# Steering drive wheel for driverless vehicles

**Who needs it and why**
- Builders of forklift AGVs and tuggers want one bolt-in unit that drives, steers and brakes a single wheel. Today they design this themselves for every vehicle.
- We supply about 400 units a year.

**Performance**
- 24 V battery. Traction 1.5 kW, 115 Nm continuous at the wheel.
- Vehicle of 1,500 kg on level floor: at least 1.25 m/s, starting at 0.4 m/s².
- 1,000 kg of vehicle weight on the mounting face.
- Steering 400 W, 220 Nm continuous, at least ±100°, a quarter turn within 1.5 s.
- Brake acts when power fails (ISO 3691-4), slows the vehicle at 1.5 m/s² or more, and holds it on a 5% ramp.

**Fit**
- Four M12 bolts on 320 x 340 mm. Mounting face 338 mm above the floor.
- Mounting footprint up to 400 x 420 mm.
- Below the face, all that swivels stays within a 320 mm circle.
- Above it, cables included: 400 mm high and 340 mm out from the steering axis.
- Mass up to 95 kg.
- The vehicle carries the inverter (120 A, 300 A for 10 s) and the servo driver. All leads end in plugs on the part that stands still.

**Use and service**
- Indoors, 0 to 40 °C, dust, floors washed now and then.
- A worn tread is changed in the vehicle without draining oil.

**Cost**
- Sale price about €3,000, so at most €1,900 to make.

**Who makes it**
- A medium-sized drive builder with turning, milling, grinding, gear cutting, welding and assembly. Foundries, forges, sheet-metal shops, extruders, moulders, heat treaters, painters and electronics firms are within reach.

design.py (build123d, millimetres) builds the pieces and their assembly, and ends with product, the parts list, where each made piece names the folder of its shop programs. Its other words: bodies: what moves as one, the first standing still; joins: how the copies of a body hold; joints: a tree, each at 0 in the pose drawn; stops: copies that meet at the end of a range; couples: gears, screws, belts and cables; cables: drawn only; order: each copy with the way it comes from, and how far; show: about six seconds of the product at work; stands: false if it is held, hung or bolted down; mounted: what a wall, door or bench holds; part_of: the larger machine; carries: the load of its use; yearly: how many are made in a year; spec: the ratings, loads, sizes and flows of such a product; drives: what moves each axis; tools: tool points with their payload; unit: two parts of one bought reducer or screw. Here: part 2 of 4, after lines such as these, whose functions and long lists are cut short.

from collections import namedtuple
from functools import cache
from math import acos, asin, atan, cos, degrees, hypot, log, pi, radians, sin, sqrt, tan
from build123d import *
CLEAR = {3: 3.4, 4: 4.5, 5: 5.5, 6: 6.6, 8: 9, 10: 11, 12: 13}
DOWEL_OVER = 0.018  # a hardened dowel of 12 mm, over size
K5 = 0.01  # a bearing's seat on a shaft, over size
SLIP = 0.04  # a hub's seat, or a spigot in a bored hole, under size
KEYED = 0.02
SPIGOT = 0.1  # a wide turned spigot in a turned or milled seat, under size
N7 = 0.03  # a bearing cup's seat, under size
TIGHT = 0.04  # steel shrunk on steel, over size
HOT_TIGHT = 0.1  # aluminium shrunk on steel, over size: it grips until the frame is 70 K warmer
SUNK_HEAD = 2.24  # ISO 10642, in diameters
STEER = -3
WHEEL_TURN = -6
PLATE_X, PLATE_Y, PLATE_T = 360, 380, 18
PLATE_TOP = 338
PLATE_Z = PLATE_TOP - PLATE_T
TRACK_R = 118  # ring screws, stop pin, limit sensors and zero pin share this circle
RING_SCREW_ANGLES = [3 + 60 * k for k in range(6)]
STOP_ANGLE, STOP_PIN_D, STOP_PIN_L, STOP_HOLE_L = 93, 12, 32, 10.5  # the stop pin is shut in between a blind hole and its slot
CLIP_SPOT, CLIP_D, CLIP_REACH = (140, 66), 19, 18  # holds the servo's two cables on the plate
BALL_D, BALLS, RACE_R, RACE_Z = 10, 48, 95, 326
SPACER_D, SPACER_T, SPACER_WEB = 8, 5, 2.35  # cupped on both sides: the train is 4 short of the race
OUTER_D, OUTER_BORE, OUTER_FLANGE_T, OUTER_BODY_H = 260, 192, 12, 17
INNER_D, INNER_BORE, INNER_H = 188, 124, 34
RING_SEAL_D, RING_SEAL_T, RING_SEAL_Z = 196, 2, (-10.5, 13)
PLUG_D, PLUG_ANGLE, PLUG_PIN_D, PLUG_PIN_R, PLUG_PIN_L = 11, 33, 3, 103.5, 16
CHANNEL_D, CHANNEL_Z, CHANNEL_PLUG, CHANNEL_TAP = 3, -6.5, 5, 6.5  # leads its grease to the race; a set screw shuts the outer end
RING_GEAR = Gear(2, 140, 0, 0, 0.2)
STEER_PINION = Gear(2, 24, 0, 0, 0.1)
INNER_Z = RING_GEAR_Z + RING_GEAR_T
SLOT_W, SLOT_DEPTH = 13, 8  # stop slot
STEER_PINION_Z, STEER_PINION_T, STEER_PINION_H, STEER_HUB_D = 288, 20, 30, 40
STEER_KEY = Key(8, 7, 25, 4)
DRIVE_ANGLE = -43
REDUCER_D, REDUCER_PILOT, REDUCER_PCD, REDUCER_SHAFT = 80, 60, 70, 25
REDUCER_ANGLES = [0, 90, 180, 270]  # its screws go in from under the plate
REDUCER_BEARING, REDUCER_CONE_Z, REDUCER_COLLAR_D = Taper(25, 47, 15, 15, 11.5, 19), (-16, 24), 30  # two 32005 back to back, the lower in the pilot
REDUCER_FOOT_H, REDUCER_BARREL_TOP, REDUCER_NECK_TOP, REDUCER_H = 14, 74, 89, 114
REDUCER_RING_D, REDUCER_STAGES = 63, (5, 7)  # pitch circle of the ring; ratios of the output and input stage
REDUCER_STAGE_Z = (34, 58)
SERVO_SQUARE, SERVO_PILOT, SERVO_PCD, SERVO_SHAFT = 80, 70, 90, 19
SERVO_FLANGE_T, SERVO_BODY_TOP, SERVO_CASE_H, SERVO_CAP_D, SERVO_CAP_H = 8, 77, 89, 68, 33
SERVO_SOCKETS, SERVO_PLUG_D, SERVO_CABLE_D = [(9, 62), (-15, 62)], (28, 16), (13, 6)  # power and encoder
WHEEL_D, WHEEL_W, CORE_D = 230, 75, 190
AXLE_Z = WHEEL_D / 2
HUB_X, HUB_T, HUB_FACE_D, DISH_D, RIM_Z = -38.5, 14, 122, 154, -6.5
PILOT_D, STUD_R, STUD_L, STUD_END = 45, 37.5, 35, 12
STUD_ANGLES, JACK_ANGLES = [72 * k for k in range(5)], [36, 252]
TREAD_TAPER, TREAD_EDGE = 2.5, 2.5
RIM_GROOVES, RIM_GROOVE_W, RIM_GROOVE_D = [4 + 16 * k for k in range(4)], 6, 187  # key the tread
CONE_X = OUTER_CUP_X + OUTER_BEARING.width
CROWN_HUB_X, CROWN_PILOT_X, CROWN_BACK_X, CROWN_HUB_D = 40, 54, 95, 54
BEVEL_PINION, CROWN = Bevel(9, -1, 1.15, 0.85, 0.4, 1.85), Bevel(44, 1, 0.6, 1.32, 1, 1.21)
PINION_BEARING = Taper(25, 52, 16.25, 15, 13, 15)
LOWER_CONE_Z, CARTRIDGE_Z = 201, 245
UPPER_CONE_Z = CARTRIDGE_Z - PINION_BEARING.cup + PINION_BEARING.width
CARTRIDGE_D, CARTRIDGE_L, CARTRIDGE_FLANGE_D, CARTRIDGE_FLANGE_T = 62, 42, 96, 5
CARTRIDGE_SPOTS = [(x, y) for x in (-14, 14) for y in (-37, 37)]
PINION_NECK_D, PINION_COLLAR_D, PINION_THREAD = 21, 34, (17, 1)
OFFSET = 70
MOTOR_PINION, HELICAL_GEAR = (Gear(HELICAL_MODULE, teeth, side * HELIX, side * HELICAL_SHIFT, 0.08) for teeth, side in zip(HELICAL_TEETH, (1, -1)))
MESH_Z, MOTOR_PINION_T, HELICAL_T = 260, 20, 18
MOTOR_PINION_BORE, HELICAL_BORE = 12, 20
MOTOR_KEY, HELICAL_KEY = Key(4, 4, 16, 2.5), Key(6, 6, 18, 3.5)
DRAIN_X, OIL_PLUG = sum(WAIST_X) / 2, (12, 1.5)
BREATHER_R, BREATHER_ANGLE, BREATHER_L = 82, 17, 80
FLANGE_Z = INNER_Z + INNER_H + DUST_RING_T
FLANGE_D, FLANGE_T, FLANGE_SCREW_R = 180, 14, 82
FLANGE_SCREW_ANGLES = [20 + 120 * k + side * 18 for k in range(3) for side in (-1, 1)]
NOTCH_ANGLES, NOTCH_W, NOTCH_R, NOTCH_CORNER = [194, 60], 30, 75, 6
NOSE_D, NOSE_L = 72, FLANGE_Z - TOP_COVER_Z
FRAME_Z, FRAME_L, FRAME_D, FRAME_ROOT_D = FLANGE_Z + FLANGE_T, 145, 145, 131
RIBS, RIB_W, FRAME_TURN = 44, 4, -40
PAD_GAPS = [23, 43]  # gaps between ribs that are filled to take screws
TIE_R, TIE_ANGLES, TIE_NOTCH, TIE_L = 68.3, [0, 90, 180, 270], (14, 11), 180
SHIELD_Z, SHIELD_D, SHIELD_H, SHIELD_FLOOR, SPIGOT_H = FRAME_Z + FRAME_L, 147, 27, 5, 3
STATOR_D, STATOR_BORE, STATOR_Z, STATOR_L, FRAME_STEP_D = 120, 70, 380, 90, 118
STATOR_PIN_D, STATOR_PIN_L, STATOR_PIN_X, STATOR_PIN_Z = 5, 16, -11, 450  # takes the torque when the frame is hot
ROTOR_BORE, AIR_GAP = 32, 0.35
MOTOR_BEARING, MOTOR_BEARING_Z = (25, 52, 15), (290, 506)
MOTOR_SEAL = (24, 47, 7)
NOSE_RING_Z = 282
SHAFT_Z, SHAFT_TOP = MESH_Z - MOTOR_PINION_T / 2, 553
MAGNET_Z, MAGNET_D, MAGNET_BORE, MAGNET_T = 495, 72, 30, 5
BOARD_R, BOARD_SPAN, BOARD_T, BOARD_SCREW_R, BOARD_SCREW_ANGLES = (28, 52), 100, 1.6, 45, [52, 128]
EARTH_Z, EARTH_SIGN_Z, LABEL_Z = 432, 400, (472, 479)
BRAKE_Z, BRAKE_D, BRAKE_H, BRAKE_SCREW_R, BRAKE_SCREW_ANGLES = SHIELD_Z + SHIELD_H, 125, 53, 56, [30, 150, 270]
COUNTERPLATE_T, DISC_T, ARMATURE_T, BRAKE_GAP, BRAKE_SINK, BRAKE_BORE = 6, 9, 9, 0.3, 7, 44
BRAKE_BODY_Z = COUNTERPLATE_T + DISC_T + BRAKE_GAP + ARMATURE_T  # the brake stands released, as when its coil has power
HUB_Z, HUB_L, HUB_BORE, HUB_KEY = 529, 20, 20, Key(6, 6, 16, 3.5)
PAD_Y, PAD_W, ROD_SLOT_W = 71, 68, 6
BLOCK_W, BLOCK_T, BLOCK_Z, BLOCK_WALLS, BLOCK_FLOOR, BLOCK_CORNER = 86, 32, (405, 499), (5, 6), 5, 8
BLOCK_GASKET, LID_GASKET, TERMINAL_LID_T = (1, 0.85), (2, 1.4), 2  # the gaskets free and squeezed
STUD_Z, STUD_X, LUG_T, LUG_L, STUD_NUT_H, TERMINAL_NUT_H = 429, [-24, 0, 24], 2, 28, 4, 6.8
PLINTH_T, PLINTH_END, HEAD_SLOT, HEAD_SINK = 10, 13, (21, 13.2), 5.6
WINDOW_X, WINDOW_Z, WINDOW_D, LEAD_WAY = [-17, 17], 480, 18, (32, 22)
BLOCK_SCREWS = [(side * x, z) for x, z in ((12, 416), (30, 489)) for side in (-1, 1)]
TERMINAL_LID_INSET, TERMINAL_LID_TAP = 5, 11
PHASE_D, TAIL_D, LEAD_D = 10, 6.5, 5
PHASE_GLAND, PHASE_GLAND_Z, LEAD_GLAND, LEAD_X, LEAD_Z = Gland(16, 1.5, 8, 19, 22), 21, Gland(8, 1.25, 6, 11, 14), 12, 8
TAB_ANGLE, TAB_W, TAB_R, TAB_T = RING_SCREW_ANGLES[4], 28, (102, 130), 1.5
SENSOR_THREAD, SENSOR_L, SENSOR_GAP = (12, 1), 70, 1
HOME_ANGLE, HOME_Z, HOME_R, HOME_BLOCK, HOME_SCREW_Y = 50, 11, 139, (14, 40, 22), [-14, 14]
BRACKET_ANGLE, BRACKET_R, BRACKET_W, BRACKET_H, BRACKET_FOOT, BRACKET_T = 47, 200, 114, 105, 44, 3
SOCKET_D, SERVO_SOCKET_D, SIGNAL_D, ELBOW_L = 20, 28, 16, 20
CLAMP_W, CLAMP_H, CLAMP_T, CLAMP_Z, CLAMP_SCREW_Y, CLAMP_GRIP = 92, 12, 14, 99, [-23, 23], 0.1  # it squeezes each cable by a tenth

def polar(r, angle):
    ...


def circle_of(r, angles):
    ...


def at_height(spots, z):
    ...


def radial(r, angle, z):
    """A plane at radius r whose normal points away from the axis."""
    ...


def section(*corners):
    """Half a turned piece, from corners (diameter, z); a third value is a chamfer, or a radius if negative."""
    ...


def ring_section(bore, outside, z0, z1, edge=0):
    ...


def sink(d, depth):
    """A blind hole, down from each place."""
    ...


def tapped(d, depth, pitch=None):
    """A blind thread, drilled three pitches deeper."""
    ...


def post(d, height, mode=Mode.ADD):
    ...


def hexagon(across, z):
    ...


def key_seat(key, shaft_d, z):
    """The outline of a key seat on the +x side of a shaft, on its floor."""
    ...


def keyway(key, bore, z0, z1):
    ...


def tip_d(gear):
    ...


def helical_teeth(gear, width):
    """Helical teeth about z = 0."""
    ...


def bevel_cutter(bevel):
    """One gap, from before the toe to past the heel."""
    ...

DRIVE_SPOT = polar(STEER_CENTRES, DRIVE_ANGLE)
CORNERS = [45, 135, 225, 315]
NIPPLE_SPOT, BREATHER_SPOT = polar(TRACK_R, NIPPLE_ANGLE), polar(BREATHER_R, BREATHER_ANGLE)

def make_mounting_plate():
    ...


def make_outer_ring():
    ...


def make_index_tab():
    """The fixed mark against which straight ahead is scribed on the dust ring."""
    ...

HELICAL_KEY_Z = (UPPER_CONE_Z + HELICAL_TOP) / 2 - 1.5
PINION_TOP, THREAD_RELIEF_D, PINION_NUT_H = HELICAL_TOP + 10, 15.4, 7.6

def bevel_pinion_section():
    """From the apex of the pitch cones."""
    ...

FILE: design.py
def make_bevel_pinion():
    with BuildPart() as pinion:
        revolve(bevel_pinion_section())
        with PolarLocations(0, BEVEL_PINION.teeth):
            add(bevel_cutter(BEVEL_PINION), mode=Mode.SUBTRACT)
        extrude(key_seat(HELICAL_KEY, HELICAL_BORE, HELICAL_KEY_Z - AXLE_Z), HELICAL_KEY.depth, mode=Mode.SUBTRACT)
    return pinion.part


def cartridge_section():
    cup, land = PINION_BEARING.outside - N7, PINION_BEARING.outside - 7
    lower, upper = LOWER_CONE_Z + PINION_BEARING.width - CARTRIDGE_Z, -PINION_BEARING.cup
    return section((cup, -CARTRIDGE_L, 0.8), (CARTRIDGE_D - SLIP, -CARTRIDGE_L, 1), (CARTRIDGE_D - SLIP, 0), (CARTRIDGE_FLANGE_D, 0, 0.3), (CARTRIDGE_FLANGE_D, CARTRIDGE_FLANGE_T, 0.5),
                   (cup, CARTRIDGE_FLANGE_T, 0.8), (cup, upper), (land, upper), (land, lower), (cup, lower))


def make_pinion_cartridge():
    with BuildPart() as cartridge:
        revolve(cartridge_section())
        with Locations(*at_height(CARTRIDGE_SPOTS, CARTRIDGE_FLANGE_T)):
            CounterSinkHole(CLEAR[6] / 2, SUNK_HEAD * 6 / 2, counter_sink_angle=90)
    return cartridge.part


def pinion_spacer_section():
    """Its length sets the pinion bearings' preload."""
    return ring_section(PINION_BEARING.bore + 0.2, 31, 0, UPPER_CONE_Z - LOWER_CONE_Z - 2 * PINION_BEARING.cone, 0.3)


def make_pinion_spacer():
    with BuildPart() as spacer:
        revolve(pinion_spacer_section())
    return spacer.part


def helical_gear_section():
    half, hub = HELICAL_T / 2, UPPER_CONE_Z - MESH_Z
    return section((HELICAL_BORE, hub, 0.5), (32, hub, 0.3), (32, -half), (tip_d(HELICAL_GEAR), -half), (tip_d(HELICAL_GEAR), half), (HELICAL_BORE, half, 0.5))


def make_helical_gear():
    with BuildPart() as gear:
        add(helical_teeth(HELICAL_GEAR, HELICAL_T))
        Hole(20)
        revolve(helical_gear_section() & ring_section(0, 40, -HELICAL_T, HELICAL_T))
        keyway(HELICAL_KEY, HELICAL_BORE, -HELICAL_T, HELICAL_T)
    return gear.part


def motor_pinion_section():
    half = MOTOR_PINION_T / 2
    return section((MOTOR_PINION_BORE, -half, 0.5), (tip_d(MOTOR_PINION), -half), (tip_d(MOTOR_PINION), half), (MOTOR_PINION_BORE, half, 0.5))


def make_motor_pinion():
    with BuildPart() as pinion:
        add(helical_teeth(MOTOR_PINION, MOTOR_PINION_T))
        Hole(10)
        revolve(motor_pinion_section() & ring_section(0, 20, -MOTOR_PINION_T, MOTOR_PINION_T))
        keyway(MOTOR_KEY, MOTOR_PINION_BORE, -MOTOR_PINION_T, MOTOR_PINION_T)
    return pinion.part


# ---------------------------------------------------------------- wheel

RIM_TOP = RIM_Z + WHEEL_W
RIM = [(CORE_D, RIM_Z), *(c for z in RIM_GROOVES for c in ((CORE_D, z), (RIM_GROOVE_D, z), (RIM_GROOVE_D, z + RIM_GROOVE_W), (CORE_D, z + RIM_GROOVE_W))), (CORE_D, RIM_TOP)]
HOLLOW = [(CORE_D - 22, RIM_TOP), (CORE_D - 30, 9, -6), (HUB_FACE_D - 6, 0)]  # the core's back


def wheel_core_section():
    """From the face that lies on the shaft's flange."""
    return section((PILOT_D, -HUB_T, 0.5), (HUB_FACE_D, -HUB_T), (DISH_D, RIM_Z), *RIM, *HOLLOW, (PILOT_D, 0, 1))


def make_wheel_core():
    with BuildPart() as core:
        revolve(wheel_core_section())
        with Locations(*circle_of(STUD_R, STUD_ANGLES)):
            Hole(CLEAR[12] / 2)
        with Locations(*circle_of(STUD_R, JACK_ANGLES)):
            Hole(4)
    return core.part


def tread_section():
    return section((WHEEL_D, RIM_Z + TREAD_TAPER, -TREAD_EDGE), (WHEEL_D, RIM_TOP - TREAD_TAPER, -TREAD_EDGE), *RIM[::-1])


def make_tread():
    with BuildPart() as tread:
        revolve(tread_section())
    return tread.part


# ---------------------------------------------------------------- traction motor

CLIP_GROOVE = (55, 2.15)  # DIN 472, 52 x 2
NOSE_GROOVE = (NOSE_D - 4, 3.4)  # for an O-ring 68 x 2.5
LOWER_CLIP_Z = MOTOR_BEARING_Z[0] + MOTOR_BEARING[2] - FLANGE_Z
SHOULDER, FUNNEL = (INNER_BORE - 2, -5), [(108, FLANGE_T + SPIGOT_H), (106, 5), (MOTOR_BEARING[1], LOWER_CLIP_Z + 7)]
TIE_SPOTS = circle_of(TIE_R, [FRAME_TURN + a for a in TIE_ANGLES])


def lower_shield_section():
    """From the flange's underside."""
    bearing, cup, top = MOTOR_BEARING_Z[0] - FLANGE_Z, MOTOR_BEARING[1], FLANGE_T + SPIGOT_H
    clip, nose, ring = LOWER_CLIP_Z, NOSE_D - SPIGOT, NOSE_RING_Z - FLANGE_Z
    return section((MOTOR_SEAL[1], -NOSE_L, 0.8), (nose, -NOSE_L, 1.5), (nose, ring - NOSE_GROOVE[1] / 2), (NOSE_GROOVE[0], ring - NOSE_GROOVE[1] / 2),
                   (NOSE_GROOVE[0], ring + NOSE_GROOVE[1] / 2), (nose, ring + NOSE_GROOVE[1] / 2), (nose, clip), SHOULDER, (SHOULDER[0], 0),
                   (FLANGE_D, 0, 0.5), (FLANGE_D, FLANGE_T, 0.5), (FRAME_STEP_D - SPIGOT, FLANGE_T), (FRAME_STEP_D - SPIGOT, top, 0.5), *FUNNEL,
                   (cup, clip + CLIP_GROOVE[1]), (CLIP_GROOVE[0], clip + CLIP_GROOVE[1]), (CLIP_GROOVE[0], clip), (cup, clip), (cup, bearing), (MOTOR_SEAL[1], bearing))


def make_lower_shield():
    with BuildPart() as shield:
        revolve(lower_shield_section())
        with BuildSketch():
            for angle in NOTCH_ANGLES:
                with Locations(Rot(0, 0, angle) * Pos(NOTCH_R + NOTCH_W / 2, 0)):
                    RectangleRounded(NOTCH_W, NOTCH_W, NOTCH_CORNER)
        extrude(amount=FLANGE_T, mode=Mode.SUBTRACT)
        with Locations(*circle_of(FLANGE_SCREW_R, FLANGE_SCREW_ANGLES), BREATHER_SPOT):
            Hole(CLEAR[8] / 2)
        with Locations(*TIE_SPOTS):
            Hole(2.5)
    return shield.part


def frame_outline():
    """The corners of the extrusion; a gap lies on each axis."""
    step, root, tip, points = 360 / RIBS, FRAME_ROOT_D / 2, FRAME_D / 2, []
    for k in range(RIBS):
        side = [(root, RIB_W / 2 + 0.8), (root + 0.8, RIB_W / 2), (tip - 0.8, RIB_W / 2), (tip - 0.05, RIB_W / 2 - 0.8)]
        before = [(r, -y) for r, y in (side[3:] if k in PAD_GAPS else side)]
        after = (side[3:] if k + 1 in PAD_GAPS else side)[::-1]
        points += [tuple(Vector(r, y).rotate(Axis.Z, (k + 0.5) * step))[:2] for r, y in before + after]
    half, slot = PAD_W / 2, ROD_SLOT_W / 2  # the flat for the terminal box, with a slot for the tie rod behind it
    pad = [(half, sqrt(root ** 2 - half ** 2)), (half, PAD_Y - 0.8), (half - 0.8, PAD_Y), (slot, PAD_Y), (slot, root)]
    covered = [k for k, (x, y) in enumerate(points) if y > 0 and abs(x) < half + 2.5]
    return points[:covered[0]] + pad + [(-x, y) for x, y in pad[::-1]] + points[covered[-1] + 1:]


FRAME_SWING = 2 * hypot(PAD_W / 2, PAD_Y)


def frame_bore_section():
    step = STATOR_Z - FRAME_Z
    return section((FRAME_STEP_D, 0, 0.8), (FRAME_SWING, 0), (FRAME_SWING, FRAME_L), (STATOR_D, FRAME_L, 0.8), (STATOR_D, step), (FRAME_STEP_D, step))


FRAME_TAPS = {3: 6, 4: 7.5, 5: 7}  # depths by thread
EARTH_ANGLE, LABEL_ANGLE = (360 / RIBS * k for k in PAD_GAPS)
LABEL_SPOTS = [*((LABEL_ANGLE, z) for z in LABEL_Z), (EARTH_ANGLE, EARTH_SIGN_Z)]
PAD_R = (FRAME_D / 2 - 0.05) * cos(pi / RIBS) + (RIB_W / 2 - 0.8) * sin(pi / RIBS)


def back_face(x, z, y=PAD_Y):
    return Plane((x, y, z), x_dir=(1, 0, 0), z_dir=(0, 1, 0))


STATOR_PIN = back_face(STATOR_PIN_X, STATOR_PIN_Z)


def make_motor_frame():
    with BuildPart() as frame:
        with BuildSketch():
            Polygon(*frame_outline(), align=None)
        extrude(amount=FRAME_L)
        revolve(frame_bore_section(), mode=Mode.INTERSECT)
        with Locations(*[back_face(x, WINDOW_Z - FRAME_Z) for x in WINDOW_X]):
            sink(WINDOW_D, 18)
        with Locations(*[back_face(x, z - FRAME_Z) for x, z in BLOCK_SCREWS]):
            tapped(4, FRAME_TAPS[4])
        with Locations(Pos(0, 0, -FRAME_Z) * STATOR_PIN.location):
            sink(STATOR_PIN_D, STATOR_PIN_L + 1)
        with Locations(radial(PAD_R, EARTH_ANGLE, EARTH_Z - FRAME_Z)):
            tapped(5, FRAME_TAPS[5])
        with Locations(*[radial(PAD_R, angle, z - FRAME_Z) for angle, z in LABEL_SPOTS]):
            tapped(3, FRAME_TAPS[3])
    return frame.part


WAVE_T, SHIELD_BORE, SHIELD_ROOM_D, BRAKE_TAP, BOARD_TAP = 1, 28, 110, 16, 7
UPPER_POCKET_Z = MOTOR_BEARING_Z[1] + MOTOR_BEARING[2] + WAVE_T - SHIELD_Z


def upper_shield_section():
    """From the face that lies on the frame."""
    cup = MOTOR_BEARING[1]
    return section((SHIELD_ROOM_D, -SPIGOT_H, 0.5), (STATOR_D - SPIGOT, -SPIGOT_H, 0.5), (STATOR_D - SPIGOT, 0), (SHIELD_D, 0, 0.5), (SHIELD_D, SHIELD_H, 1), (SHIELD_BORE, SHIELD_H, 0.5),
                   (SHIELD_BORE, UPPER_POCKET_Z + 1), (cup - 10, UPPER_POCKET_Z + 1), (cup - 10, UPPER_POCKET_Z), (cup, UPPER_POCKET_Z), (cup, SHIELD_FLOOR, 0.8), (SHIELD_ROOM_D, SHIELD_FLOOR))


def make_upper_shield():
    with BuildPart() as shield:
        revolve(upper_shield_section())
        with BuildSketch(Plane.XY.offset(SHIELD_H)):
            for angle in TIE_ANGLES:
                with Locations(Rot(0, 0, angle) * Pos(TIE_R + 5, 0)):
                    SlotCenterToCenter(10, TIE_NOTCH[0])
        extrude(amount=-TIE_NOTCH[1], mode=Mode.SUBTRACT)
        with Locations(*circle_of(TIE_R, TIE_ANGLES)):
            Hole(CLEAR[5] / 2)
        with Locations(*at_height(circle_of(BRAKE_SCREW_R, BRAKE_SCREW_ANGLES), SHIELD_H)):
            tapped(6, BRAKE_TAP)
        with Locations(*[Plane((x, y, SHIELD_FLOOR), z_dir=(0, 0, -1)) for x, y in circle_of(BOARD_SCREW_R, BOARD_SCREW_ANGLES)]):
            tapped(3, BOARD_TAP)
    return shield.part


CLIP_W, ROTOR_TAP = 1.3, 13
SHAFT_CLIPS = [(MOTOR_BEARING_Z[0] - CLIP_W, 23.9), (HUB_Z + HUB_L, 19)]  # DIN 471, 25 and 20 x 1.2: z and diameter of the grooves
MOTOR_KEY_Z, HUB_KEY_Z = MESH_Z, HUB_Z + HUB_L / 2


def rotor_shaft_section():
    """From the pinion's lower face."""
    (lower, upper), (bore, _, width) = MOTOR_BEARING_Z, MOTOR_BEARING
    (clip_z, clip_d), (top_z, top_d) = SHAFT_CLIPS
    seat, end, hub, pack = bore + K5, MOTOR_PINION_BORE + KEYED, HUB_BORE - SLIP, ROTOR_BORE + TIGHT
    corners = [(0, SHAFT_Z + 0.5), (end, SHAFT_Z + 0.5, 0.5), (end, SHAFT_Z + MOTOR_PINION_T), (MOTOR_SEAL[0], SHAFT_Z + MOTOR_PINION_T, 1), (MOTOR_SEAL[0], clip_z - 4),
               (bore - 0.1, clip_z - 3), (bore - 0.1, clip_z), (clip_d, clip_z), (clip_d, lower), (seat, lower), (seat, lower + width), (31, lower + width, 0.5),
               (31, STATOR_Z - 9), (36, STATOR_Z - 6), (36, STATOR_Z, 0.3), (pack, STATOR_Z), (pack, STATOR_Z + STATOR_L - 2), (31.5, STATOR_Z + STATOR_L),
               (31.5, MAGNET_Z), (MAGNET_BORE - SLIP, MAGNET_Z), (MAGNET_BORE - SLIP, upper, 0.5), (seat, upper), (seat, upper + width), (24, upper + width + 2),
               (24, HUB_Z, 0.3), (hub, HUB_Z), (hub, top_z), (top_d, top_z), (top_d, top_z + CLIP_W), (hub, top_z + CLIP_W), (hub, SHAFT_TOP, 0.8), (0, SHAFT_TOP)]
    return section(*[(c[0], c[1] - SHAFT_Z, *c[2:]) for c in corners])


def make_rotor_shaft():
    with BuildPart() as shaft:
        revolve(rotor_shaft_section())
        extrude(key_seat(MOTOR_KEY, MOTOR_PINION_BORE, MOTOR_KEY_Z - SHAFT_Z), MOTOR_KEY.depth, mode=Mode.SUBTRACT)
        extrude(key_seat(HUB_KEY, HUB_BORE, HUB_KEY_Z - SHAFT_Z), HUB_KEY.depth, mode=Mode.SUBTRACT)
        with Locations(Plane((0, 0, 0.5), z_dir=(0, 0, -1))):
            tapped(4, ROTOR_TAP)
    return shaft.part


def make_speed_sensor_board():
    """Its parts stand on z = BOARD_T and face the magnet ring."""
    with BuildPart() as board:
        with BuildSketch():
            with BuildLine():
                first, last = 90 - BOARD_SPAN / 2, 90 + BOARD_SPAN / 2
                for r in BOARD_R:
                    ThreePointArc(*circle_of(r, [first, 90, last]))
                for angle in (first, last):
                    Line(*[polar(r, angle) for r in BOARD_R])
            make_face()
            with Locations(*circle_of(BOARD_SCREW_R, BOARD_SCREW_ANGLES)):
                Circle(1.6, mode=Mode.SUBTRACT)
        extrude(amount=BOARD_T)
    return board.part


# The box's pieces: x across, y up from the studs, z out from the motor
BLOCK_L, BLOCK_Y, BLOCK_TOP = BLOCK_Z[1] - BLOCK_Z[0], sum(BLOCK_Z) / 2 - STUD_Z, BLOCK_Z[1] - STUD_Z
STUD_HOLE, BLOCK_SINK_D, GLAND_HOLE_L = 8.2, 8, 10
BLOCK_SPOTS = [(x, z - STUD_Z) for x, z in BLOCK_SCREWS]
TERMINAL_LID_SPOTS = [(i * (BLOCK_W / 2 - TERMINAL_LID_INSET), BLOCK_Y + k * (BLOCK_L / 2 - TERMINAL_LID_INSET)) for k in (-1, 1) for i in (-1, 1)]
PHASE_HOLES = [Plane((x, BLOCK_TOP, PHASE_GLAND_Z), x_dir=(0, 0, 1), z_dir=(0, 1, 0)) for x in STUD_X]
LEAD_HOLE = Plane((-LEAD_X, BLOCK_TOP, LEAD_Z), x_dir=(1, 0, 0), z_dir=(0, 1, 0))


def block_pocket(z):
    """The room of the terminals: the whole of it on the plinth, and its upper part on the floor."""
    side, end = BLOCK_WALLS
    low, high = (BLOCK_TOP - BLOCK_L + end if z > BLOCK_FLOOR else PLINTH_END), BLOCK_TOP - end
    with BuildSketch(Plane.XY.offset(z)) as pocket:
        with Locations((0, (low + high) / 2)):
            RectangleRounded(BLOCK_W - 2 * side, high - low, BLOCK_CORNER)
    return pocket.sketch


def lead_ways():
    """The openings over the frame's two windows."""
    length, width = LEAD_WAY
    with BuildSketch() as ways:
        with Locations(*[(x, WINDOW_Z - STUD_Z - (length - width) / 2) for x in WINDOW_X]):
            SlotOverall(length, width, rotation=90)
    return ways.sketch


def head_slots():
    with BuildSketch(Plane.XY.offset(HEAD_SINK)) as slots:
        with Locations(*[(x, 0) for x in STUD_X]):
            SlotOverall(*HEAD_SLOT, rotation=90)
    return slots.sketch


def make_terminal_block():
    with BuildPart() as block:
        with Locations((0, BLOCK_Y)):
            Box(BLOCK_W, BLOCK_L, BLOCK_T, align=(Align.CENTER, Align.CENTER, Align.MIN))
        for z in (PLINTH_T, BLOCK_FLOOR):
            extrude(block_pocket(z), BLOCK_T, mode=Mode.SUBTRACT)
        extrude(lead_ways(), BLOCK_FLOOR, mode=Mode.SUBTRACT)
        extrude(head_slots(), -HEAD_SINK, mode=Mode.SUBTRACT)
        with Locations(*[(x, 0) for x in STUD_X]):
            Hole(STUD_HOLE / 2)
        with Locations(*at_height(BLOCK_SPOTS, PLINTH_T)):
            CounterBoreHole(CLEAR[4] / 2, BLOCK_SINK_D / 2, PLINTH_T - BLOCK_FLOOR, PLINTH_T)
        with Locations(*at_height(TERMINAL_LID_SPOTS, BLOCK_T)):
            tapped(4, TERMINAL_LID_TAP)
        with Locations(*PHASE_HOLES):
            sink(PHASE_GLAND.thread, GLAND_HOLE_L)
        with Locations(LEAD_HOLE):
            sink(LEAD_GLAND.thread, GLAND_HOLE_L)
    return block.part


def make_block_gasket():
    """Seals the box to the frame round the windows, and covers the studs' heads."""
    with BuildPart() as gasket:
        with BuildSketch():
            with Locations((0, BLOCK_Y)):
                RectangleRounded(PAD_W + 4, BLOCK_L, 2)
            add(lead_ways(), mode=Mode.SUBTRACT)
            with Locations(*BLOCK_SPOTS):
                Circle(CLEAR[4] / 2, mode=Mode.SUBTRACT)
        extrude(amount=BLOCK_GASKET[0])
    return gasket.part


def terminal_lid_outline():
    with BuildSketch() as outline:
        with Locations((0, BLOCK_Y)):
            RectangleRounded(BLOCK_W, BLOCK_L, 2)
        with Locations(*TERMINAL_LID_SPOTS):
            Circle(CLEAR[4] / 2, mode=Mode.SUBTRACT)
    return outline.sketch


def make_terminal_lid():
    with BuildPart() as lid:
        extrude(terminal_lid_outline(), TERMINAL_LID_T)
    return lid.part


def make_terminal_lid_gasket():
    """A whole sheet, which lines the lid over the studs."""
    with BuildPart() as gasket:
        extrude(terminal_lid_outline(), LID_GASKET[0])
    return gasket.part


# ---------------------------------------------------------------- bought: standard parts

CAP_HEADS = {3: (5.5, 2.5), 4: (7, 3), 5: (8.5, 4), 6: (10, 5), 8: (13, 6), 10: (16, 8)}  # head and key
FLATS = {5: 8, 8: 13, 12: 18}
WASHERS = {3: (3.2, 7, 0.5), 5: (5.3, 10, 1), 8: (8.4, 16, 1.6), 12: (13, 24, 2.5)}
SPRING_WASHERS = {8: (8.1, 12.7, 2), 12: (12.2, 18, 2.5)}  # DIN 7980, pressed flat


def make_screw(kind, d, length):
    """ISO 4762 cap, ISO 7380 button, ISO 10642 countersunk, ISO 4017 hexagon and ISO 4026 set screws, and studs with a socket."""
    tip = [(0, -length), (d, -length, min(0.12 * d, 0.6))]
    head, key = CAP_HEADS.get(d, (18, 12))
    top, key, corners = {
        "ISO4762": (d, key, [(d, 0), (head, 0), (head, d, 0.1 * d)]),
        "ISO7380": (0.55 * d, 0.65 * d, [(d, 0), (1.75 * d, 0), (1.75 * d, 0.1 * d), (1.5 * d, 0.33 * d), (0.9 * d, 0.55 * d)]),
        "ISO10642": (0, 0.62 * d, [(d, -0.62 * d), (SUNK_HEAD * d, 0)]),
        "ISO4017": (0, 0, [(d, 0)]),
        "ISO4026": (0, d / 2, [(d, 0)]),
        "stud": (0, d / 2, [(d, 0, 0.6)]),
    }[kind]
    with BuildPart() as screw:
        revolve(section(*tip, *corners, (0, top)))
        if key:
            extrude(hexagon(key, top), -0.5 * d, mode=Mode.SUBTRACT)
        else:
            extrude(hexagon(FLATS[d], 0), {5: 3.5, 8: 5.3}[d])
    return screw.part


def make_nut(d, height):
    with BuildPart() as nut:
        extrude(hexagon(FLATS[d], 0), height)
        corner, edge = 1.16 * FLATS[d], 0.05 * FLATS[d]
        revolve(section((d, 0), (FLATS[d] - 0.2, 0), (corner, edge), (corner, height - edge), (FLATS[d] - 0.2, height), (d, height)), mode=Mode.INTERSECT)
    return nut.part


LOCK_NUTS = {5: (4.7, 6.2), 12: (10.8, 14.9)}  # heights of the hexagon, and with the collar


def make_lock_nut(d):
    """With its nylon insert."""
    (body, height), collar = LOCK_NUTS[d], FLATS[d] - 0.5
    with BuildPart() as nut:
        add(make_nut(d, body))
        revolve(section((d, body), (collar, body), (collar, height, 0.11 * d), (d, height)))
    return nut.part


def make_pinion_nut():
    """A slotted bearing nut with a nylon insert."""
    with BuildPart() as nut:
        revolve(section((PINION_THREAD[0], 0), (28, 0, 0.5), (28, 5.6), (24, 5.6), (24, PINION_NUT_H, 0.6), (PINION_THREAD[0], PINION_NUT_H)))
        with PolarLocations(14, 4):
            Box(3.6, 4, 2 * PINION_NUT_H, mode=Mode.SUBTRACT)
    return nut.part


def make_ring(bore, outside, height, edge=0):
    """Washers, dowels, sleeves and the like."""
    with BuildPart() as ring:
        revolve(ring_section(bore, outside, 0, height, edge))
    return ring.part


def make_spring_pin(d, length):
    with BuildPart() as pin:
        revolve(ring_section(0.6 * d, d, 0, length, 0.2))
        Box(d, 0.1 * d, length, align=(Align.MIN, Align.CENTER, Align.MIN), mode=Mode.SUBTRACT)
    return pin.part


def make_tie_rod():
    with BuildPart() as rod:
        revolve(ring_section(0, 5, -TIE_L, 0, 0.5))
    return rod.part


def make_key(key):
    """Its underside lies on x = 0, its length along z."""
    with BuildPart() as bar:
        extrude(key_seat(key, 2 * key.depth, 0), key.height)
    return bar.part


def make_circlip(groove, back, lug, thickness):
    """DIN 471, or DIN 472 if the widths of back and lugs are negative."""
    with BuildPart() as clip:
        with BuildSketch():
            edges = [(0, groove / 2), (-0.25 * back, groove / 2 + 0.75 * back)]
            for (x, r), mode in zip(edges[::-1] if back > 0 else edges, (Mode.ADD, Mode.SUBTRACT)):
                with Locations((x, 0)):
                    Circle(r, mode=mode)
            eyes = [(groove / 2 + lug / 2 + 0.1 * back, side * (abs(lug) / 2 + 1.5)) for side in (-1, 1)]
            with Locations(*eyes):
                Circle(abs(lug) / 2)
                Circle(abs(lug) / 5, mode=Mode.SUBTRACT)
            Rectangle(groove, 3.2, align=(Align.MIN, Align.CENTER), mode=Mode.SUBTRACT)
        extrude(amount=thickness)
    return clip.part


MOTOR_BALLS = (9, 7.9, 19.5)  # count, diameter and pitch radius in a 6205


def make_bearing_inner():
    """With its balls."""
    (bore, _, width), (count, ball, r) = MOTOR_BEARING, MOTOR_BALLS
    with BuildPart() as ring:
        revolve(ring_section(bore, 33.6, 0, width, 0.6))
        with Locations((0, 0, width / 2)), PolarLocations(r, count):
            Sphere(ball / 2)
    return ring.part


def make_bearing_outer():
    """With its two seals."""
    (_, outside, width), (_, ball, r) = MOTOR_BEARING, MOTOR_BALLS
    with BuildPart() as ring:
        revolve(section((44.2, 0), (outside, 0, 0.6), (outside, width, 0.6), (44.2, width), (44.2, width - 0.5), (33.7, width - 0.5), (33.7, width - 2), (44.2, width - 2),
                        (44.2, 2), (33.7, 2), (33.7, 0.5), (44.2, 0.5)))
        with Locations((0, 0, width / 2)):
            Torus(r, ball / 2 + 0.02, mode=Mode.SUBTRACT)
    return ring.part


def make_o_ring(bore, cord):
    with BuildPart() as ring:
        Torus((bore + cord) / 2, cord / 2)
    return ring.part


def make_lip_seal(shaft, outside, width):
    """DIN 3760; its open side is at the top."""
    with BuildPart() as seal:
        revolve(section((shaft + 1, 0), (outside, 0, 0.6), (outside, width, 0.3), (outside - 3, width), (outside - 3, 2), (shaft + 5, 2), (shaft + 5, width - 1),
                        (shaft + 2, width - 1), (shaft, width - 2.5), (shaft, width - 3), (shaft + 1, 2)))
    return seal.part


def make_ring_seal():
    with BuildPart() as seal:
        revolve(section((INNER_D, 0.7), (OUTER_BORE, 0), (RING_SEAL_D, 0), (RING_SEAL_D, RING_SEAL_T), (OUTER_BORE, RING_SEAL_T), (INNER_D, 1.3)))
    return seal.part


def make_ball(d):
    with BuildPart() as ball:
        Sphere(d / 2)
    return ball.part


def make_ball_spacer():
    cup = BALL_D / 2 + 0.05
    with BuildPart() as spacer:
        Cylinder(SPACER_D / 2, SPACER_T)
        with Locations(*[Pos(0, 0, side * (SPACER_WEB / 2 + cup)) for side in (-1, 1)]):
            Sphere(cup, mode=Mode.SUBTRACT)
    return spacer.part


def cup_race(taper, z):
    """The diameter of a cup's raceway; z runs from the cone's back to the cup's."""
    return taper.outside - 0.36 * (taper.outside - taper.bore) + 2 * (taper.width - z) * tan(radians(14))


def make_cup(taper):
    front = taper.width - taper.cup
    with BuildPart() as cup:
        revolve(section((cup_race(taper, front), front), (taper.outside, front, 0.3), (taper.outside, taper.width, 1), (cup_race(taper, taper.width), taper.width)))
    return cup.part

def make_cone(taper):
    """The inner ring with its rollers."""
    middle, roller, length = 0.57 * taper.cone, 0.19 * (taper.outside - taper.bore), 0.6 * taper.cone
    centre = cup_race(taper, middle) / 2 - (roller / 2 + 0.02) / cos(radians(14))
    race = lambda z: 2 * (centre - roller / 2 + 0.25 + (middle - z) * tan(radians(10)))
    with BuildPart() as cone:
        revolve(section((taper.bore, 0, 1), (race(0) + 4, 0), (race(0) + 4, 2), (race(2.5), 2.5), (race(taper.cone), taper.cone), (taper.bore, taper.cone, 1)))
        with PolarLocations(centre, taper.rollers), Locations(Pos(0, 0, middle) * Rot(0, -12, 0)):
            Cone(roller / 2 + length / 2 * tan(radians(2)), roller / 2 - length / 2 * tan(radians(2)), length)
    return cone.part


def make_sensor():
    """Its sensing face is at z = 0."""
    with BuildPart() as sensor:
        revolve(section((0, 0), (SENSOR_THREAD[0], 0, 0.5), (SENSOR_THREAD[0], SENSOR_L - 8), (10.5, SENSOR_L - 7), (10.5, SENSOR_L, 0.5), (0, SENSOR_L)))
    return sensor.part


def make_grease_nipple():
    """Its shank seats on the outer ring at z = 0, and its head stands over the plate."""
    neck = PLATE_T + 5
    with BuildPart() as nipple:
        revolve(section((2, -5.5), (6, -5.5, 0.5), (6, 0), (8, 0), (8, neck), (4, neck + 3), (6.5, neck + 5), (6.5, neck + 6), (4, neck + 8), (0, neck + 8), (0, neck), (2, neck)))
        extrude(hexagon(9, neck - 4), 4)
    return nipple.part


def make_breather():
    """The riser below z = 0, hexagon and filter cap above."""
    with BuildPart() as breather:
        extrude(hexagon(11, 0), 5)
        revolve(section((0, -BREATHER_L), (8, -BREATHER_L, 0.6), (8, 9), (11, 9), (11, 16, 1.5), (0, 16)))
        with Locations((0, 0, 14)):
            sink(5, BREATHER_L + 14)
        with Locations(Plane((0, 0, 7), z_dir=(1, 0, 0))):
            Hole(1)
    return breather.part


def make_gland(gland, cable_d):
    """Its thread lies below z = 0; its cap nut seals and grips the cable."""
    with BuildPart() as body:
        revolve(section((0, -gland.length), (gland.thread, -gland.length, 0.5), (gland.thread, 0), (gland.flats - 1, 0), (gland.flats - 1, gland.height, 2), (0, gland.height)))
        extrude(hexagon(gland.flats, 0), 3.5)
        extrude(hexagon(gland.flats, 0.4 * gland.height), 0.4 * gland.height)
        Hole(cable_d / 2 + 0.05)
    return body.part


def make_oil_plug():
    with BuildPart() as plug:
        revolve(ring_section(0, OIL_PLUG[0], -10, 0, 0.6))
        extrude(hexagon(6, 0), -5, mode=Mode.SUBTRACT)
    return plug.part


def make_cable_clip():
    """The loop lies along y; its tail lies on z = 0 and points to +x."""
    r = CLIP_D / 2
    with BuildPart() as clip:
        with BuildSketch(Plane.XZ):
            with Locations((0, r + 1.5)):
                Circle(r + 1.5)
                Circle(r, mode=Mode.SUBTRACT)
            Rectangle(CLIP_REACH + 6, 1.5, align=(Align.MIN, Align.MIN))
        extrude(amount=6, both=True)
        with Locations((CLIP_REACH, 0)):
            Hole(CLEAR[5] / 2)
    return clip.part


def make_lead_bush():
    with BuildPart() as bush:
        revolve(section((WINDOW_D - 3, -16), (WINDOW_D, -16, 0.6), (WINDOW_D, 0), (WINDOW_D + 3, 0), (WINDOW_D + 3, 1.5, 0.5), (WINDOW_D - 3, 1.5, 0.8)))
    return bush.part


def make_socket(d):
    """A keyed panel socket: collar on z = 0, thread through the panel, cable entry behind."""
    with BuildPart() as socket:
        revolve(section((0, -16), (d - 5, -16), (d - 3, -10), (d, -10, 0.5), (d, 0), (d + 5, 0), (d + 5, 3), (d - 1, 3), (d - 1, 15, 0.5), (d - 5, 15), (d - 5, 5), (0, 5)))
        with Locations((d / 2 - 2.5, 0, 10)):
            Box(2, 2, 10)
    return socket.part


def make_angled_socket(d):
    """A keyed panel socket that goes in from behind: collar on z = 0, thread and mouth below it, cable entry toward +x."""
    with BuildPart() as socket:
        revolve(section((0, -5), (d - 5, -5), (d - 5, -15), (d - 1, -15, 0.5), (d - 1, -10), (d, -10), (d, 0), (d + 5, 0), (d + 5, 3), (d - 3, 3), (d - 3, CLAMP_T + d / 2, 1), (0, CLAMP_T + d / 2)))
        with Locations(Plane((0, 0, CLAMP_T), z_dir=(1, 0, 0))):
            post(d - 5, ELBOW_L)
        with Locations((d / 2 - 2.5, 0, -10)):
            Box(2, 2, 10)
    return socket.part


def make_socket_nut(d):
    with BuildPart() as nut:
        extrude(hexagon(d + 4, 0), 3)
        Hole(d / 2)
    return nut.part


def make_lug(barrel_d):
    """For M8; its flat side lies on z = 0, and the barrel points to +y."""
    with BuildPart() as lug:
        with BuildSketch():
            Circle(7.5)
            Rectangle(barrel_d - 1, LUG_L / 2 + 2, align=(Align.CENTER, Align.MIN))
            Circle(4.2, mode=Mode.SUBTRACT)
        extrude(amount=LUG_T)
        with Locations(Plane((0, LUG_L / 2, barrel_d / 2 + 0.2), z_dir=(0, 1, 0))):
            post(barrel_d, LUG_L / 2)
    return lug.part


# ---------------------------------------------------------------- bought: motor packs and brake inside

STATOR_SLOTS = 36


def make_stator():
    with BuildPart() as stator:
        with BuildSketch():
            Circle((STATOR_D + HOT_TIGHT) / 2)
            Circle(STATOR_BORE / 2, mode=Mode.SUBTRACT)
            with PolarLocations(STATOR_BORE / 2 + 8, STATOR_SLOTS):
                Rectangle(13, 3.6, mode=Mode.SUBTRACT)
        extrude(amount=STATOR_L)
        with Locations(Pos(0, 0, -STATOR_Z) * STATOR_PIN.location):  # drilled through the frame's hole, after shrinking
            sink(STATOR_PIN_D, STATOR_PIN_L + 1)
    return stator.part


def make_winding():
    with BuildPart() as winding:
        with BuildSketch(Plane.XY.offset(-3)):
            with PolarLocations(STATOR_BORE / 2 + 8, STATOR_SLOTS):
                Rectangle(13, 3.6)
        extrude(amount=STATOR_L + 6)
        for z0, z1 in ((-19, -2), (STATOR_L + 2, STATOR_L + 19)):
            revolve(section((STATOR_BORE + 2, z0, -1.5), (103, z0, -4), (103, z1, -4), (STATOR_BORE + 2, z1, -1.5)))
    return winding.part


def make_rotor():
    outside = STATOR_BORE - 2 * AIR_GAP
    with BuildPart() as rotor:
        revolve(section((ROTOR_BORE, 0, 0.8), (46, 0), (48, -10), (outside - 3, -10), (outside - 2, 0), (outside, 0), (outside, STATOR_L), (outside - 2, STATOR_L),
                        (outside - 3, STATOR_L + 10), (48, STATOR_L + 10), (46, STATOR_L), (ROTOR_BORE, STATOR_L)))
    return rotor.part


def make_brake_plate(bore, thickness, holes):
    with BuildPart() as plate:
        revolve(ring_section(bore, BRAKE_D, 0, thickness, 0.3))
        with Locations(*circle_of(BRAKE_SCREW_R, BRAKE_SCREW_ANGLES)):
            Hole(holes / 2)
    return plate.part


def make_brake_disc():
    with BuildPart() as disc:
        revolve(section((0, 0), (46, 0), (46, 2.5), (68, 2.5), (68, 0), (98, 0), (98, DISC_T), (68, DISC_T), (68, DISC_T - 2.5), (46, DISC_T - 2.5), (46, DISC_T), (0, DISC_T)))
        extrude(hexagon(32.1, 0), DISC_T, mode=Mode.SUBTRACT)
    return disc.part


def make_brake_hub():
    with BuildPart() as hub:
        extrude(hexagon(32, 0), HUB_L)
        revolve(ring_section(HUB_BORE, 38, 0, HUB_L, 0.6), mode=Mode.INTERSECT)
        keyway(HUB_KEY, HUB_BORE, 0, HUB_L)
    return hub.part


COIL, BRAKE_LEAD_ANGLE, BRAKE_LEAD_Z = (62, 96, 20), 99, 40
BRAKE_LEAD_HOLE = radial(BRAKE_D / 2, BRAKE_LEAD_ANGLE, BRAKE_LEAD_Z - BRAKE_BODY_Z)
SPRING_ANGLES, SPRING_POCKET = [60 * k for k in range(6)], (8, 18)


def make_brake_body():
    height = BRAKE_H - BRAKE_BODY_Z
    with BuildPart() as body:
        revolve(section((BRAKE_BORE, 0), (COIL[0], 0), (COIL[0], COIL[2]), (COIL[1], COIL[2]), (COIL[1], 0), (BRAKE_D, 0, 0.3), (BRAKE_D, height, 0.8), (BRAKE_BORE, height, 0.8)))
        with Locations(*at_height(circle_of(BRAKE_SCREW_R, BRAKE_SCREW_ANGLES), height)):
            CounterBoreHole(CLEAR[6] / 2, 5.4, BRAKE_SINK)
        with Locations(*at_height(circle_of(BRAKE_SCREW_R - 1, SPRING_ANGLES), SPRING_POCKET[1])):
            sink(*SPRING_POCKET)
        with Locations(BRAKE_LEAD_HOLE):
            sink(LEAD_GLAND.thread, LEAD_GLAND.length + 2)
            sink(LEAD_D + 0.5, 16)
    return body.part


def make_brake_cap():
    """Closes the magnet's bore over the turning hub; its top is at z = 0."""
    with BuildPart() as cap:
        revolve(section((0, 0), (BRAKE_BORE, 0, 0.5), (BRAKE_BORE, -7, 0.8), (BRAKE_BORE - 4, -7), (BRAKE_BORE - 4, -2), (0, -2)))
    return cap.part


def make_dust_band():
    d = BRAKE_D
    with BuildPart() as band:
        revolve(section((d, 1), (d + 12, 1, -1.9), (d + 12, 5.5, -1.9), (d + 3, 6, -1), (d + 3.5, 12, -4), (d + 2, 16, -4), (d + 2, 22, -4), (d + 4.5, 26, -1.5), (d + 2, 29), (d, 29),
                        (d, COUNTERPLATE_T + DISC_T), (d - 2, COUNTERPLATE_T + DISC_T - 1), (d - 2, COUNTERPLATE_T), (d, COUNTERPLATE_T)))
    return band.part


# ---------------------------------------------------------------- bought: steering reducer and servo

def make_reducer_foot():
    """Its pilot reaches through the plate."""
    (lower, upper), cup, width = REDUCER_CONE_Z, REDUCER_BEARING.outside, REDUCER_BEARING.width
    with BuildPart() as foot:
        revolve(section((REDUCER_COLLAR_D + 0.4, -PLATE_T), (REDUCER_PILOT - SLIP, -PLATE_T, 0.5), (REDUCER_PILOT - SLIP, 0), (REDUCER_D, 0, 0.5), (REDUCER_D, REDUCER_FOOT_H),
                        (REDUCER_RING_D, REDUCER_FOOT_H), (REDUCER_RING_D, upper), (cup, upper), (cup, upper - width), (cup - 6, upper - width), (cup - 6, lower + width),
                        (cup, lower + width), (cup, lower - 0.5), (REDUCER_COLLAR_D + 0.4, lower - 0.5)))
        with Locations(*[Plane((x, y, 0), z_dir=(0, 0, -1)) for x, y in circle_of(REDUCER_PCD / 2, REDUCER_ANGLES)]):
            sink(6, 13)
    return foot.part


def make_reducer_barrel():
    """The ring gear of both stages."""
    with BuildPart() as barrel:
        revolve(ring_section(REDUCER_RING_D, REDUCER_D, REDUCER_FOOT_H, REDUCER_BARREL_TOP, 0.3))
        for z in (REDUCER_FOOT_H + 7, REDUCER_BARREL_TOP - 6):  # sunk screw heads
            for angle in (90, 270):
                with Locations(radial(REDUCER_D / 2, angle, z)):
                    sink(9, 3)
                with Locations(radial(REDUCER_D / 2 - 3, angle, z)):
                    post(7, 2.5)
                with BuildSketch(radial(REDUCER_D / 2, angle, z)):
                    RegularPolygon(1.5, 6, major_radius=False)
                extrude(amount=-2.5, mode=Mode.SUBTRACT)
    return barrel.part


ACCESS = (-16, 101, 16)  # the plugged hole for the key of the clamp hub
HUB_SCREW = Pos(ACCESS[0], -6, ACCESS[1]) * Rot(90, 0, 0)


def make_reducer_adapter():
    with BuildPart() as adapter:
        with BuildSketch(Plane.XY.offset(REDUCER_BARREL_TOP)):
            Rectangle(SERVO_SQUARE, SERVO_SQUARE)
        extrude(amount=REDUCER_H - REDUCER_BARREL_TOP)
        revolve(section((22, REDUCER_BARREL_TOP), (REDUCER_D - 0.2, REDUCER_BARREL_TOP), (REDUCER_D - 0.2, REDUCER_NECK_TOP - 1), (104, REDUCER_NECK_TOP + 8), (104, REDUCER_H),
                        (SERVO_PILOT, REDUCER_H), (SERVO_PILOT, REDUCER_H - 4), (50, REDUCER_H - 4), (50, REDUCER_NECK_TOP - 5), (22, REDUCER_NECK_TOP - 5)), mode=Mode.INTERSECT)
        with Locations(*at_height(circle_of(SERVO_PCD / 2, CORNERS), REDUCER_H)):
            sink(5, 14)
        with Locations(Plane((ACCESS[0], -SERVO_SQUARE / 2, ACCESS[1]), z_dir=(0, -1, 0))):
            sink(ACCESS[2] - 4, 32)
    return adapter.part


def make_access_plug():
    with BuildPart() as plug:
        revolve(section((0, -6), (ACCESS[2] - 4, -6, 0.5), (ACCESS[2] - 4, 0), (ACCESS[2], 0), (ACCESS[2], 1, 0.5), (0, 1)))
    return plug.part


def stage(k):
    """Pitch diameters of the sun and the planets of a stage."""
    sun = REDUCER_RING_D / (REDUCER_STAGES[k] - 1)
    return sun, (REDUCER_RING_D - sun) / 2


PLANET_W, PLANET_PIN, PLANET_ANGLES = 12, 8, [0, 120, 240]


def planet_pins(k):
    with Locations(*at_height(circle_of(sum(stage(k)) / 2, PLANET_ANGLES), REDUCER_STAGE_Z[k] - 1)):
        post(PLANET_PIN, PLANET_W + 1)


def make_reducer_output():
    end, shoulder, carrier = STEER_PINION_Z + 0.5 - PLATE_TOP, STEER_PINION_Z + STEER_PINION_H - PLATE_TOP, REDUCER_STAGE_Z[0]
    (lower, upper), seat = REDUCER_CONE_Z, REDUCER_BEARING.bore
    with BuildPart() as output:
        revolve(section((0, end), (REDUCER_SHAFT + KEYED, end, 0.8), (REDUCER_SHAFT + KEYED, shoulder), (REDUCER_COLLAR_D, shoulder), (REDUCER_COLLAR_D, lower), (seat, lower),
                        (seat, upper), (REDUCER_COLLAR_D, upper), (REDUCER_COLLAR_D, upper + 1), (58, upper + 1), (58, carrier - 0.5), (0, carrier - 0.5)))
        planet_pins(0)
        extrude(key_seat(STEER_KEY, REDUCER_SHAFT, (end + shoulder) / 2), STEER_KEY.depth, mode=Mode.SUBTRACT)
        with Locations(Plane((0, 0, end), z_dir=(0, 0, -1))):
            sink(6, 18)
    return output.part


def make_reducer_carrier():
    """The input stage's carrier with the output stage's sun."""
    low, high = REDUCER_STAGE_Z
    with BuildPart() as carrier:
        revolve(section((0, low - 0.4), (stage(0)[0], low - 0.4), (stage(0)[0], low + PLANET_W + 3), (56, low + PLANET_W + 3), (56, high - 0.5), (0, high - 0.5)))
        planet_pins(1)
    return carrier.part


def make_reducer_input():
    """The input stage's sun with the clamp hub."""
    low, hub = REDUCER_STAGE_Z[1] - 0.4, REDUCER_NECK_TOP - 4
    with BuildPart() as sun:
        revolve(section((0, low), (stage(1)[0], low), (stage(1)[0], REDUCER_BARREL_TOP - 2), (21.9, REDUCER_BARREL_TOP - 2), (21.9, hub), (30, hub), (30, ACCESS[1] - 6), (44, ACCESS[1] - 6),
                        (44, ACCESS[1] + 6), (SERVO_SHAFT, ACCESS[1] + 6, 0.5), (SERVO_SHAFT, hub - 2), (0, hub - 2)))
        with Locations((-16, 0, ACCESS[1] + 1)):
            Box(16, 1.5, 14, mode=Mode.SUBTRACT)
        with Locations(HUB_SCREW):
            post(8, 16, Mode.SUBTRACT)
            sink(CLEAR[4], 6)
            sink(4, 24)
    return sun.part


def keyed_spigot(plane):
    with BuildSketch(plane) as spigot:
        Circle(6)
        with Locations((0, 6)):
            Rectangle(3, 4, mode=Mode.SUBTRACT)
    return spigot.sketch


SERVO_GROOVES, SERVO_PAD_SEAM_Z = (9, 14, 19), 28
SERVO_REAR_SCREWS = [Pos(x, y, SERVO_CASE_H) for x in (-19, 19) for y in (-33, 33)]
SERVO_SET_SCREW = Pos(22, -SERVO_SQUARE / 2, SERVO_FLANGE_T / 2) * Rot(90, 0, 0)


def make_servo_case():
    half = SERVO_SQUARE / 2
    with BuildPart() as case:
        with BuildSketch():
            Rectangle(SERVO_SQUARE, SERVO_SQUARE)
            Circle(52, mode=Mode.INTERSECT)
            with Locations(*circle_of(SERVO_PCD / 2, CORNERS)):
                Circle(CLEAR[5] / 2, mode=Mode.SUBTRACT)
        extrude(amount=SERVO_FLANGE_T)
        for z0, z1, width, hollow, ribbed in (  # the ribbed body, the seam and the rear shield, all with hollowed corners
            (SERVO_FLANGE_T, SERVO_BODY_TOP, 77, 8.5, True), (SERVO_BODY_TOP, SERVO_BODY_TOP + 0.8, 75.5, 9, False), (SERVO_BODY_TOP + 0.8, SERVO_CASE_H, 78, 7.5, False),
        ):
            with BuildSketch(Plane.XY.offset(z0)):
                RectangleRounded(width, width, 3)
                with Locations(*circle_of(SERVO_PCD / 2 + 3, CORNERS)):
                    Circle(hollow, mode=Mode.SUBTRACT)
                if ribbed:
                    with PolarLocations(half - 1.5, 4), Locations(*[(0, side * y) for y in SERVO_GROOVES for side in (-1, 1)]):
                        Rectangle(4, 2.6, mode=Mode.SUBTRACT)
            extrude(amount=z1 - z0)
        chamfer(case.faces().sort_by(Axis.Z)[-1].edges().filter_by(GeomType.LINE), 1)
        with Locations((0, 0, -3)):
            post(SERVO_PILOT - SLIP, 3)
        revolve(section((0, -3), (22, -3), (22, 0), (47, 0), (47, 14), (68, 14), (68, 76), (35, 76), (35, 86), (18, 86), (18, SERVO_CASE_H), (0, SERVO_CASE_H)), mode=Mode.SUBTRACT)
        with Locations((0, half - 3, SERVO_SOCKETS[0][1])):  # connector box
            Box(48, 6, 30, align=(Align.CENTER, Align.MIN, Align.CENTER))
        for x, z in SERVO_SOCKETS:
            extrude(keyed_spigot(back_face(x, z, half + 3)), 4)
        with Locations((1.5 - half, 0, SERVO_FLANGE_T)):  # the pad of the rating plate
            Box(7, 46, 44, align=(Align.CENTER, Align.CENTER, Align.MIN))
        with Locations((-half - 2, 0, SERVO_PAD_SEAM_Z)):
            Box(3, 46, 2, mode=Mode.SUBTRACT)
        with Locations(*SERVO_REAR_SCREWS):
            sink(3, 8)
        with Locations(SERVO_SET_SCREW):
            sink(4, 4)
    return case.part


def make_servo_cap():
    with BuildPart() as cap:
        revolve(section((SERVO_CAP_D - 4, 0), (SERVO_CAP_D, 0), (SERVO_CAP_D, SERVO_CAP_H, -1.5), (0, SERVO_CAP_H), (0, SERVO_CAP_H - 2), (SERVO_CAP_D - 4, SERVO_CAP_H - 2)))
    return cap.part


def make_servo_rotor():
    with BuildPart() as rotor:
        revolve(section((0, -30), (SERVO_SHAFT, -30, 0.8), (SERVO_SHAFT, -3), (20, -3), (20, 14), (26, 14), (26, 24), (39, 24), (39, 66), (20, 66), (20, 76), (15, 76), (15, 87), (8, 87), (8, 106), (0, 106)))
    return rotor.part


def make_servo_plug(d):
    """An angled plug; its lead leaves toward +y."""
    with BuildPart() as plug:
        post(d, 12 + d / 2)
        with Locations(Plane((0, 0, 13), z_dir=(0, 1, 0))):
            post(d - 6, 24)
        extrude(keyed_spigot(Plane.XY), 4, mode=Mode.SUBTRACT)
    return plug.part


# ---------------------------------------------------------------- places

FLIP = Rot(180, 0, 0)
ONTO_X = Rot(0, 90, 0)
BEVEL_RATIO, HELICAL_RATIO = CROWN.teeth / BEVEL_PINION.teeth, HELICAL_GEAR.teeth / MOTOR_PINION.teeth
STEER_RATIO = RING_GEAR.teeth / STEER_PINION.teeth
PINION_TURN = 180 / BEVEL_PINION.teeth - WHEEL_TURN * BEVEL_RATIO
ROTOR_TURN = 180 / MOTOR_PINION.teeth - PINION_TURN * HELICAL_RATIO
STEER_PINION_TURN = 180 / STEER_PINION.teeth - (STEER - DRIVE_ANGLE) * STEER_RATIO

SWIVEL = Rot(0, 0, STEER)
GEARBOX = SWIVEL * Pos(0, 0, AXLE_Z)
MOTOR = SWIVEL * Rot(0, 0, FRAME_TURN)
ROTOR = SWIVEL * Rot(0, 0, ROTOR_TURN)
CARTRIDGE = SWIVEL * Pos(OFFSET, 0, 0)
PINION = CARTRIDGE * Rot(0, 0, PINION_TURN)
DRIVE = Pos(*DRIVE_SPOT, PLATE_TOP) * Rot(0, 0, DRIVE_ANGLE)
OUTPUT = DRIVE * Rot(0, 0, STEER_PINION_TURN)
SERVO = DRIVE * Pos(0, 0, REDUCER_H)
BRAKE = MOTOR * Pos(0, 0, BRAKE_Z)
BLOCK = MOTOR * Pos(0, PAD_Y + BLOCK_GASKET[1], STUD_Z) * Rot(90, 180, 0)
BRACKET = Rot(0, 0, BRACKET_ANGLE) * Pos(BRACKET_R, 0, PLATE_TOP)
HOME = Rot(0, 0, HOME_ANGLE) * Pos(0, 0, PLATE_TOP)
BOARD_Z = SHIELD_Z + SHIELD_FLOOR - WASHERS[3][2]
BALL_ANGLES = [PLUG_ANGLE + 360 * k / BALLS for k in range(BALLS)]
SPACER_ANGLES = [a + 180 / BALLS for a in BALL_ANGLES]
LIMIT_Z = INNER_Z + SENSOR_GAP
LUG_Z = PLINTH_T + WASHERS[8][2] + STUD_NUT_H + LUG_T  # where the two lugs lie on each other, between the nuts
TERMINAL_LID_Z = BLOCK_T + LID_GASKET[1]


def up(z):
    return Pos(0, 0, z)


def on_axle(x):
    return GEARBOX * Pos(x, 0, 0) * ONTO_X


def on_wheel(x):
    return on_axle(x) * Rot(0, 0, WHEEL_TURN)


def round_about(r, angles, z):
    return [Pos(x, y, z) for x, y in circle_of(r, angles)]


def on_bracket(spot, x):
    return BRACKET * Pos(x, *spot) * ONTO_X


def behind_bracket(spot, x=0):
    return BRACKET * Pos(x, *spot) * Rot(0, -90, 0)


SCREWS = {  # kind, thread, length
    "Ring screw": ("ISO4762", 10, 30), "Stack screw": ("ISO4762", 8, 50), "Lid screw": ("ISO4762", 8, 25), "Flange screw": ("ISO4762", 8, 30),
    "Reducer screw": ("ISO4762", 6, 30), "Servo screw": ("ISO4762", 5, 20), "Brake screw": ("ISO4762", 6, 60),
    "Cover screw": ("ISO7380", 6, 16), "Cartridge screw": ("ISO10642", 6, 16), "Shaft screw": ("ISO10642", 10, 25), "Motor pinion screw": ("ISO10642", 4, 16),
    "Steering pinion screw": ("ISO10642", 6, 20), "Terminal stud": ("ISO4017", 8, 25), "Earth screw": ("ISO4017", 5, 8),
    "Block screw": ("ISO4762", 4, 12), "Clamp screw": ("ISO4762", 5, 40), "Board screw": ("ISO4762", 3, 8), "Label screw": ("ISO7380", 3, 5),
    "Hub screw": ("ISO4762", 4, 16), "Sensor block screw": ("ISO4762", 5, 35), "Bracket screw": ("ISO4762", 6, 16),
    "Terminal lid screw": ("ISO7380", 4, 12), "Clip screw": ("ISO4762", 5, 10), "Channel plug": ("ISO4026", CHANNEL_PLUG, CHANNEL_PLUG),
}


@cache
def screw(name):
    return make_screw(*SCREWS[name])


def copies(piece, places):
    return [place * piece for place in places]


if __name__ == "__main__":
    pinion_bearings = [up(LOWER_CONE_Z), up(UPPER_CONE_Z) * FLIP]
    outer_bearing, inner_bearing = on_axle(CONE_X) * FLIP, on_axle(CROWN_BACK_X)
    reducer_bearings = [up(REDUCER_CONE_Z[0]), up(REDUCER_CONE_Z[1]) * FLIP]
    stud_places = [BLOCK * Pos(x, 0, 0) for x in STUD_X]
    wheel_places = [on_wheel(HUB_X) * place * FLIP for place in round_about(STUD_R, STUD_ANGLES, 0)]
    assembly = Compound(children=[
        up(PLATE_Z) * make_mounting_plate(),  # Mounting plate-1
        up(PLATE_Z) * make_outer_ring(),  # Outer ring-1
        *copies(screw("Ring screw"), [Pos(*polar(TRACK_R, a), PLATE_TOP + TAB_T * (a == TAB_ANGLE)) for a in RING_SCREW_ANGLES]),  # Ring screw
        Rot(0, 0, TAB_ANGLE) * Pos(TRACK_R, 0, PLATE_TOP) * make_index_tab(),  # Index tab-1
        Pos(*polar(TRACK_R, STOP_ANGLE), INNER_Z - SLOT_DEPTH + 1) * make_ring(0, STOP_PIN_D + DOWEL_OVER, STOP_PIN_L, 1.2),  # Stop pin-1
        *copies(make_ball(BALL_D), round_about(RACE_R, BALL_ANGLES, RACE_Z)),  # Ball
        *copies(make_ball_spacer(), [Rot(0, 0, a) * Pos(RACE_R * cos(pi / BALLS), 0, RACE_Z) * Rot(90, 0, 0) for a in SPACER_ANGLES]),  # Ball spacer
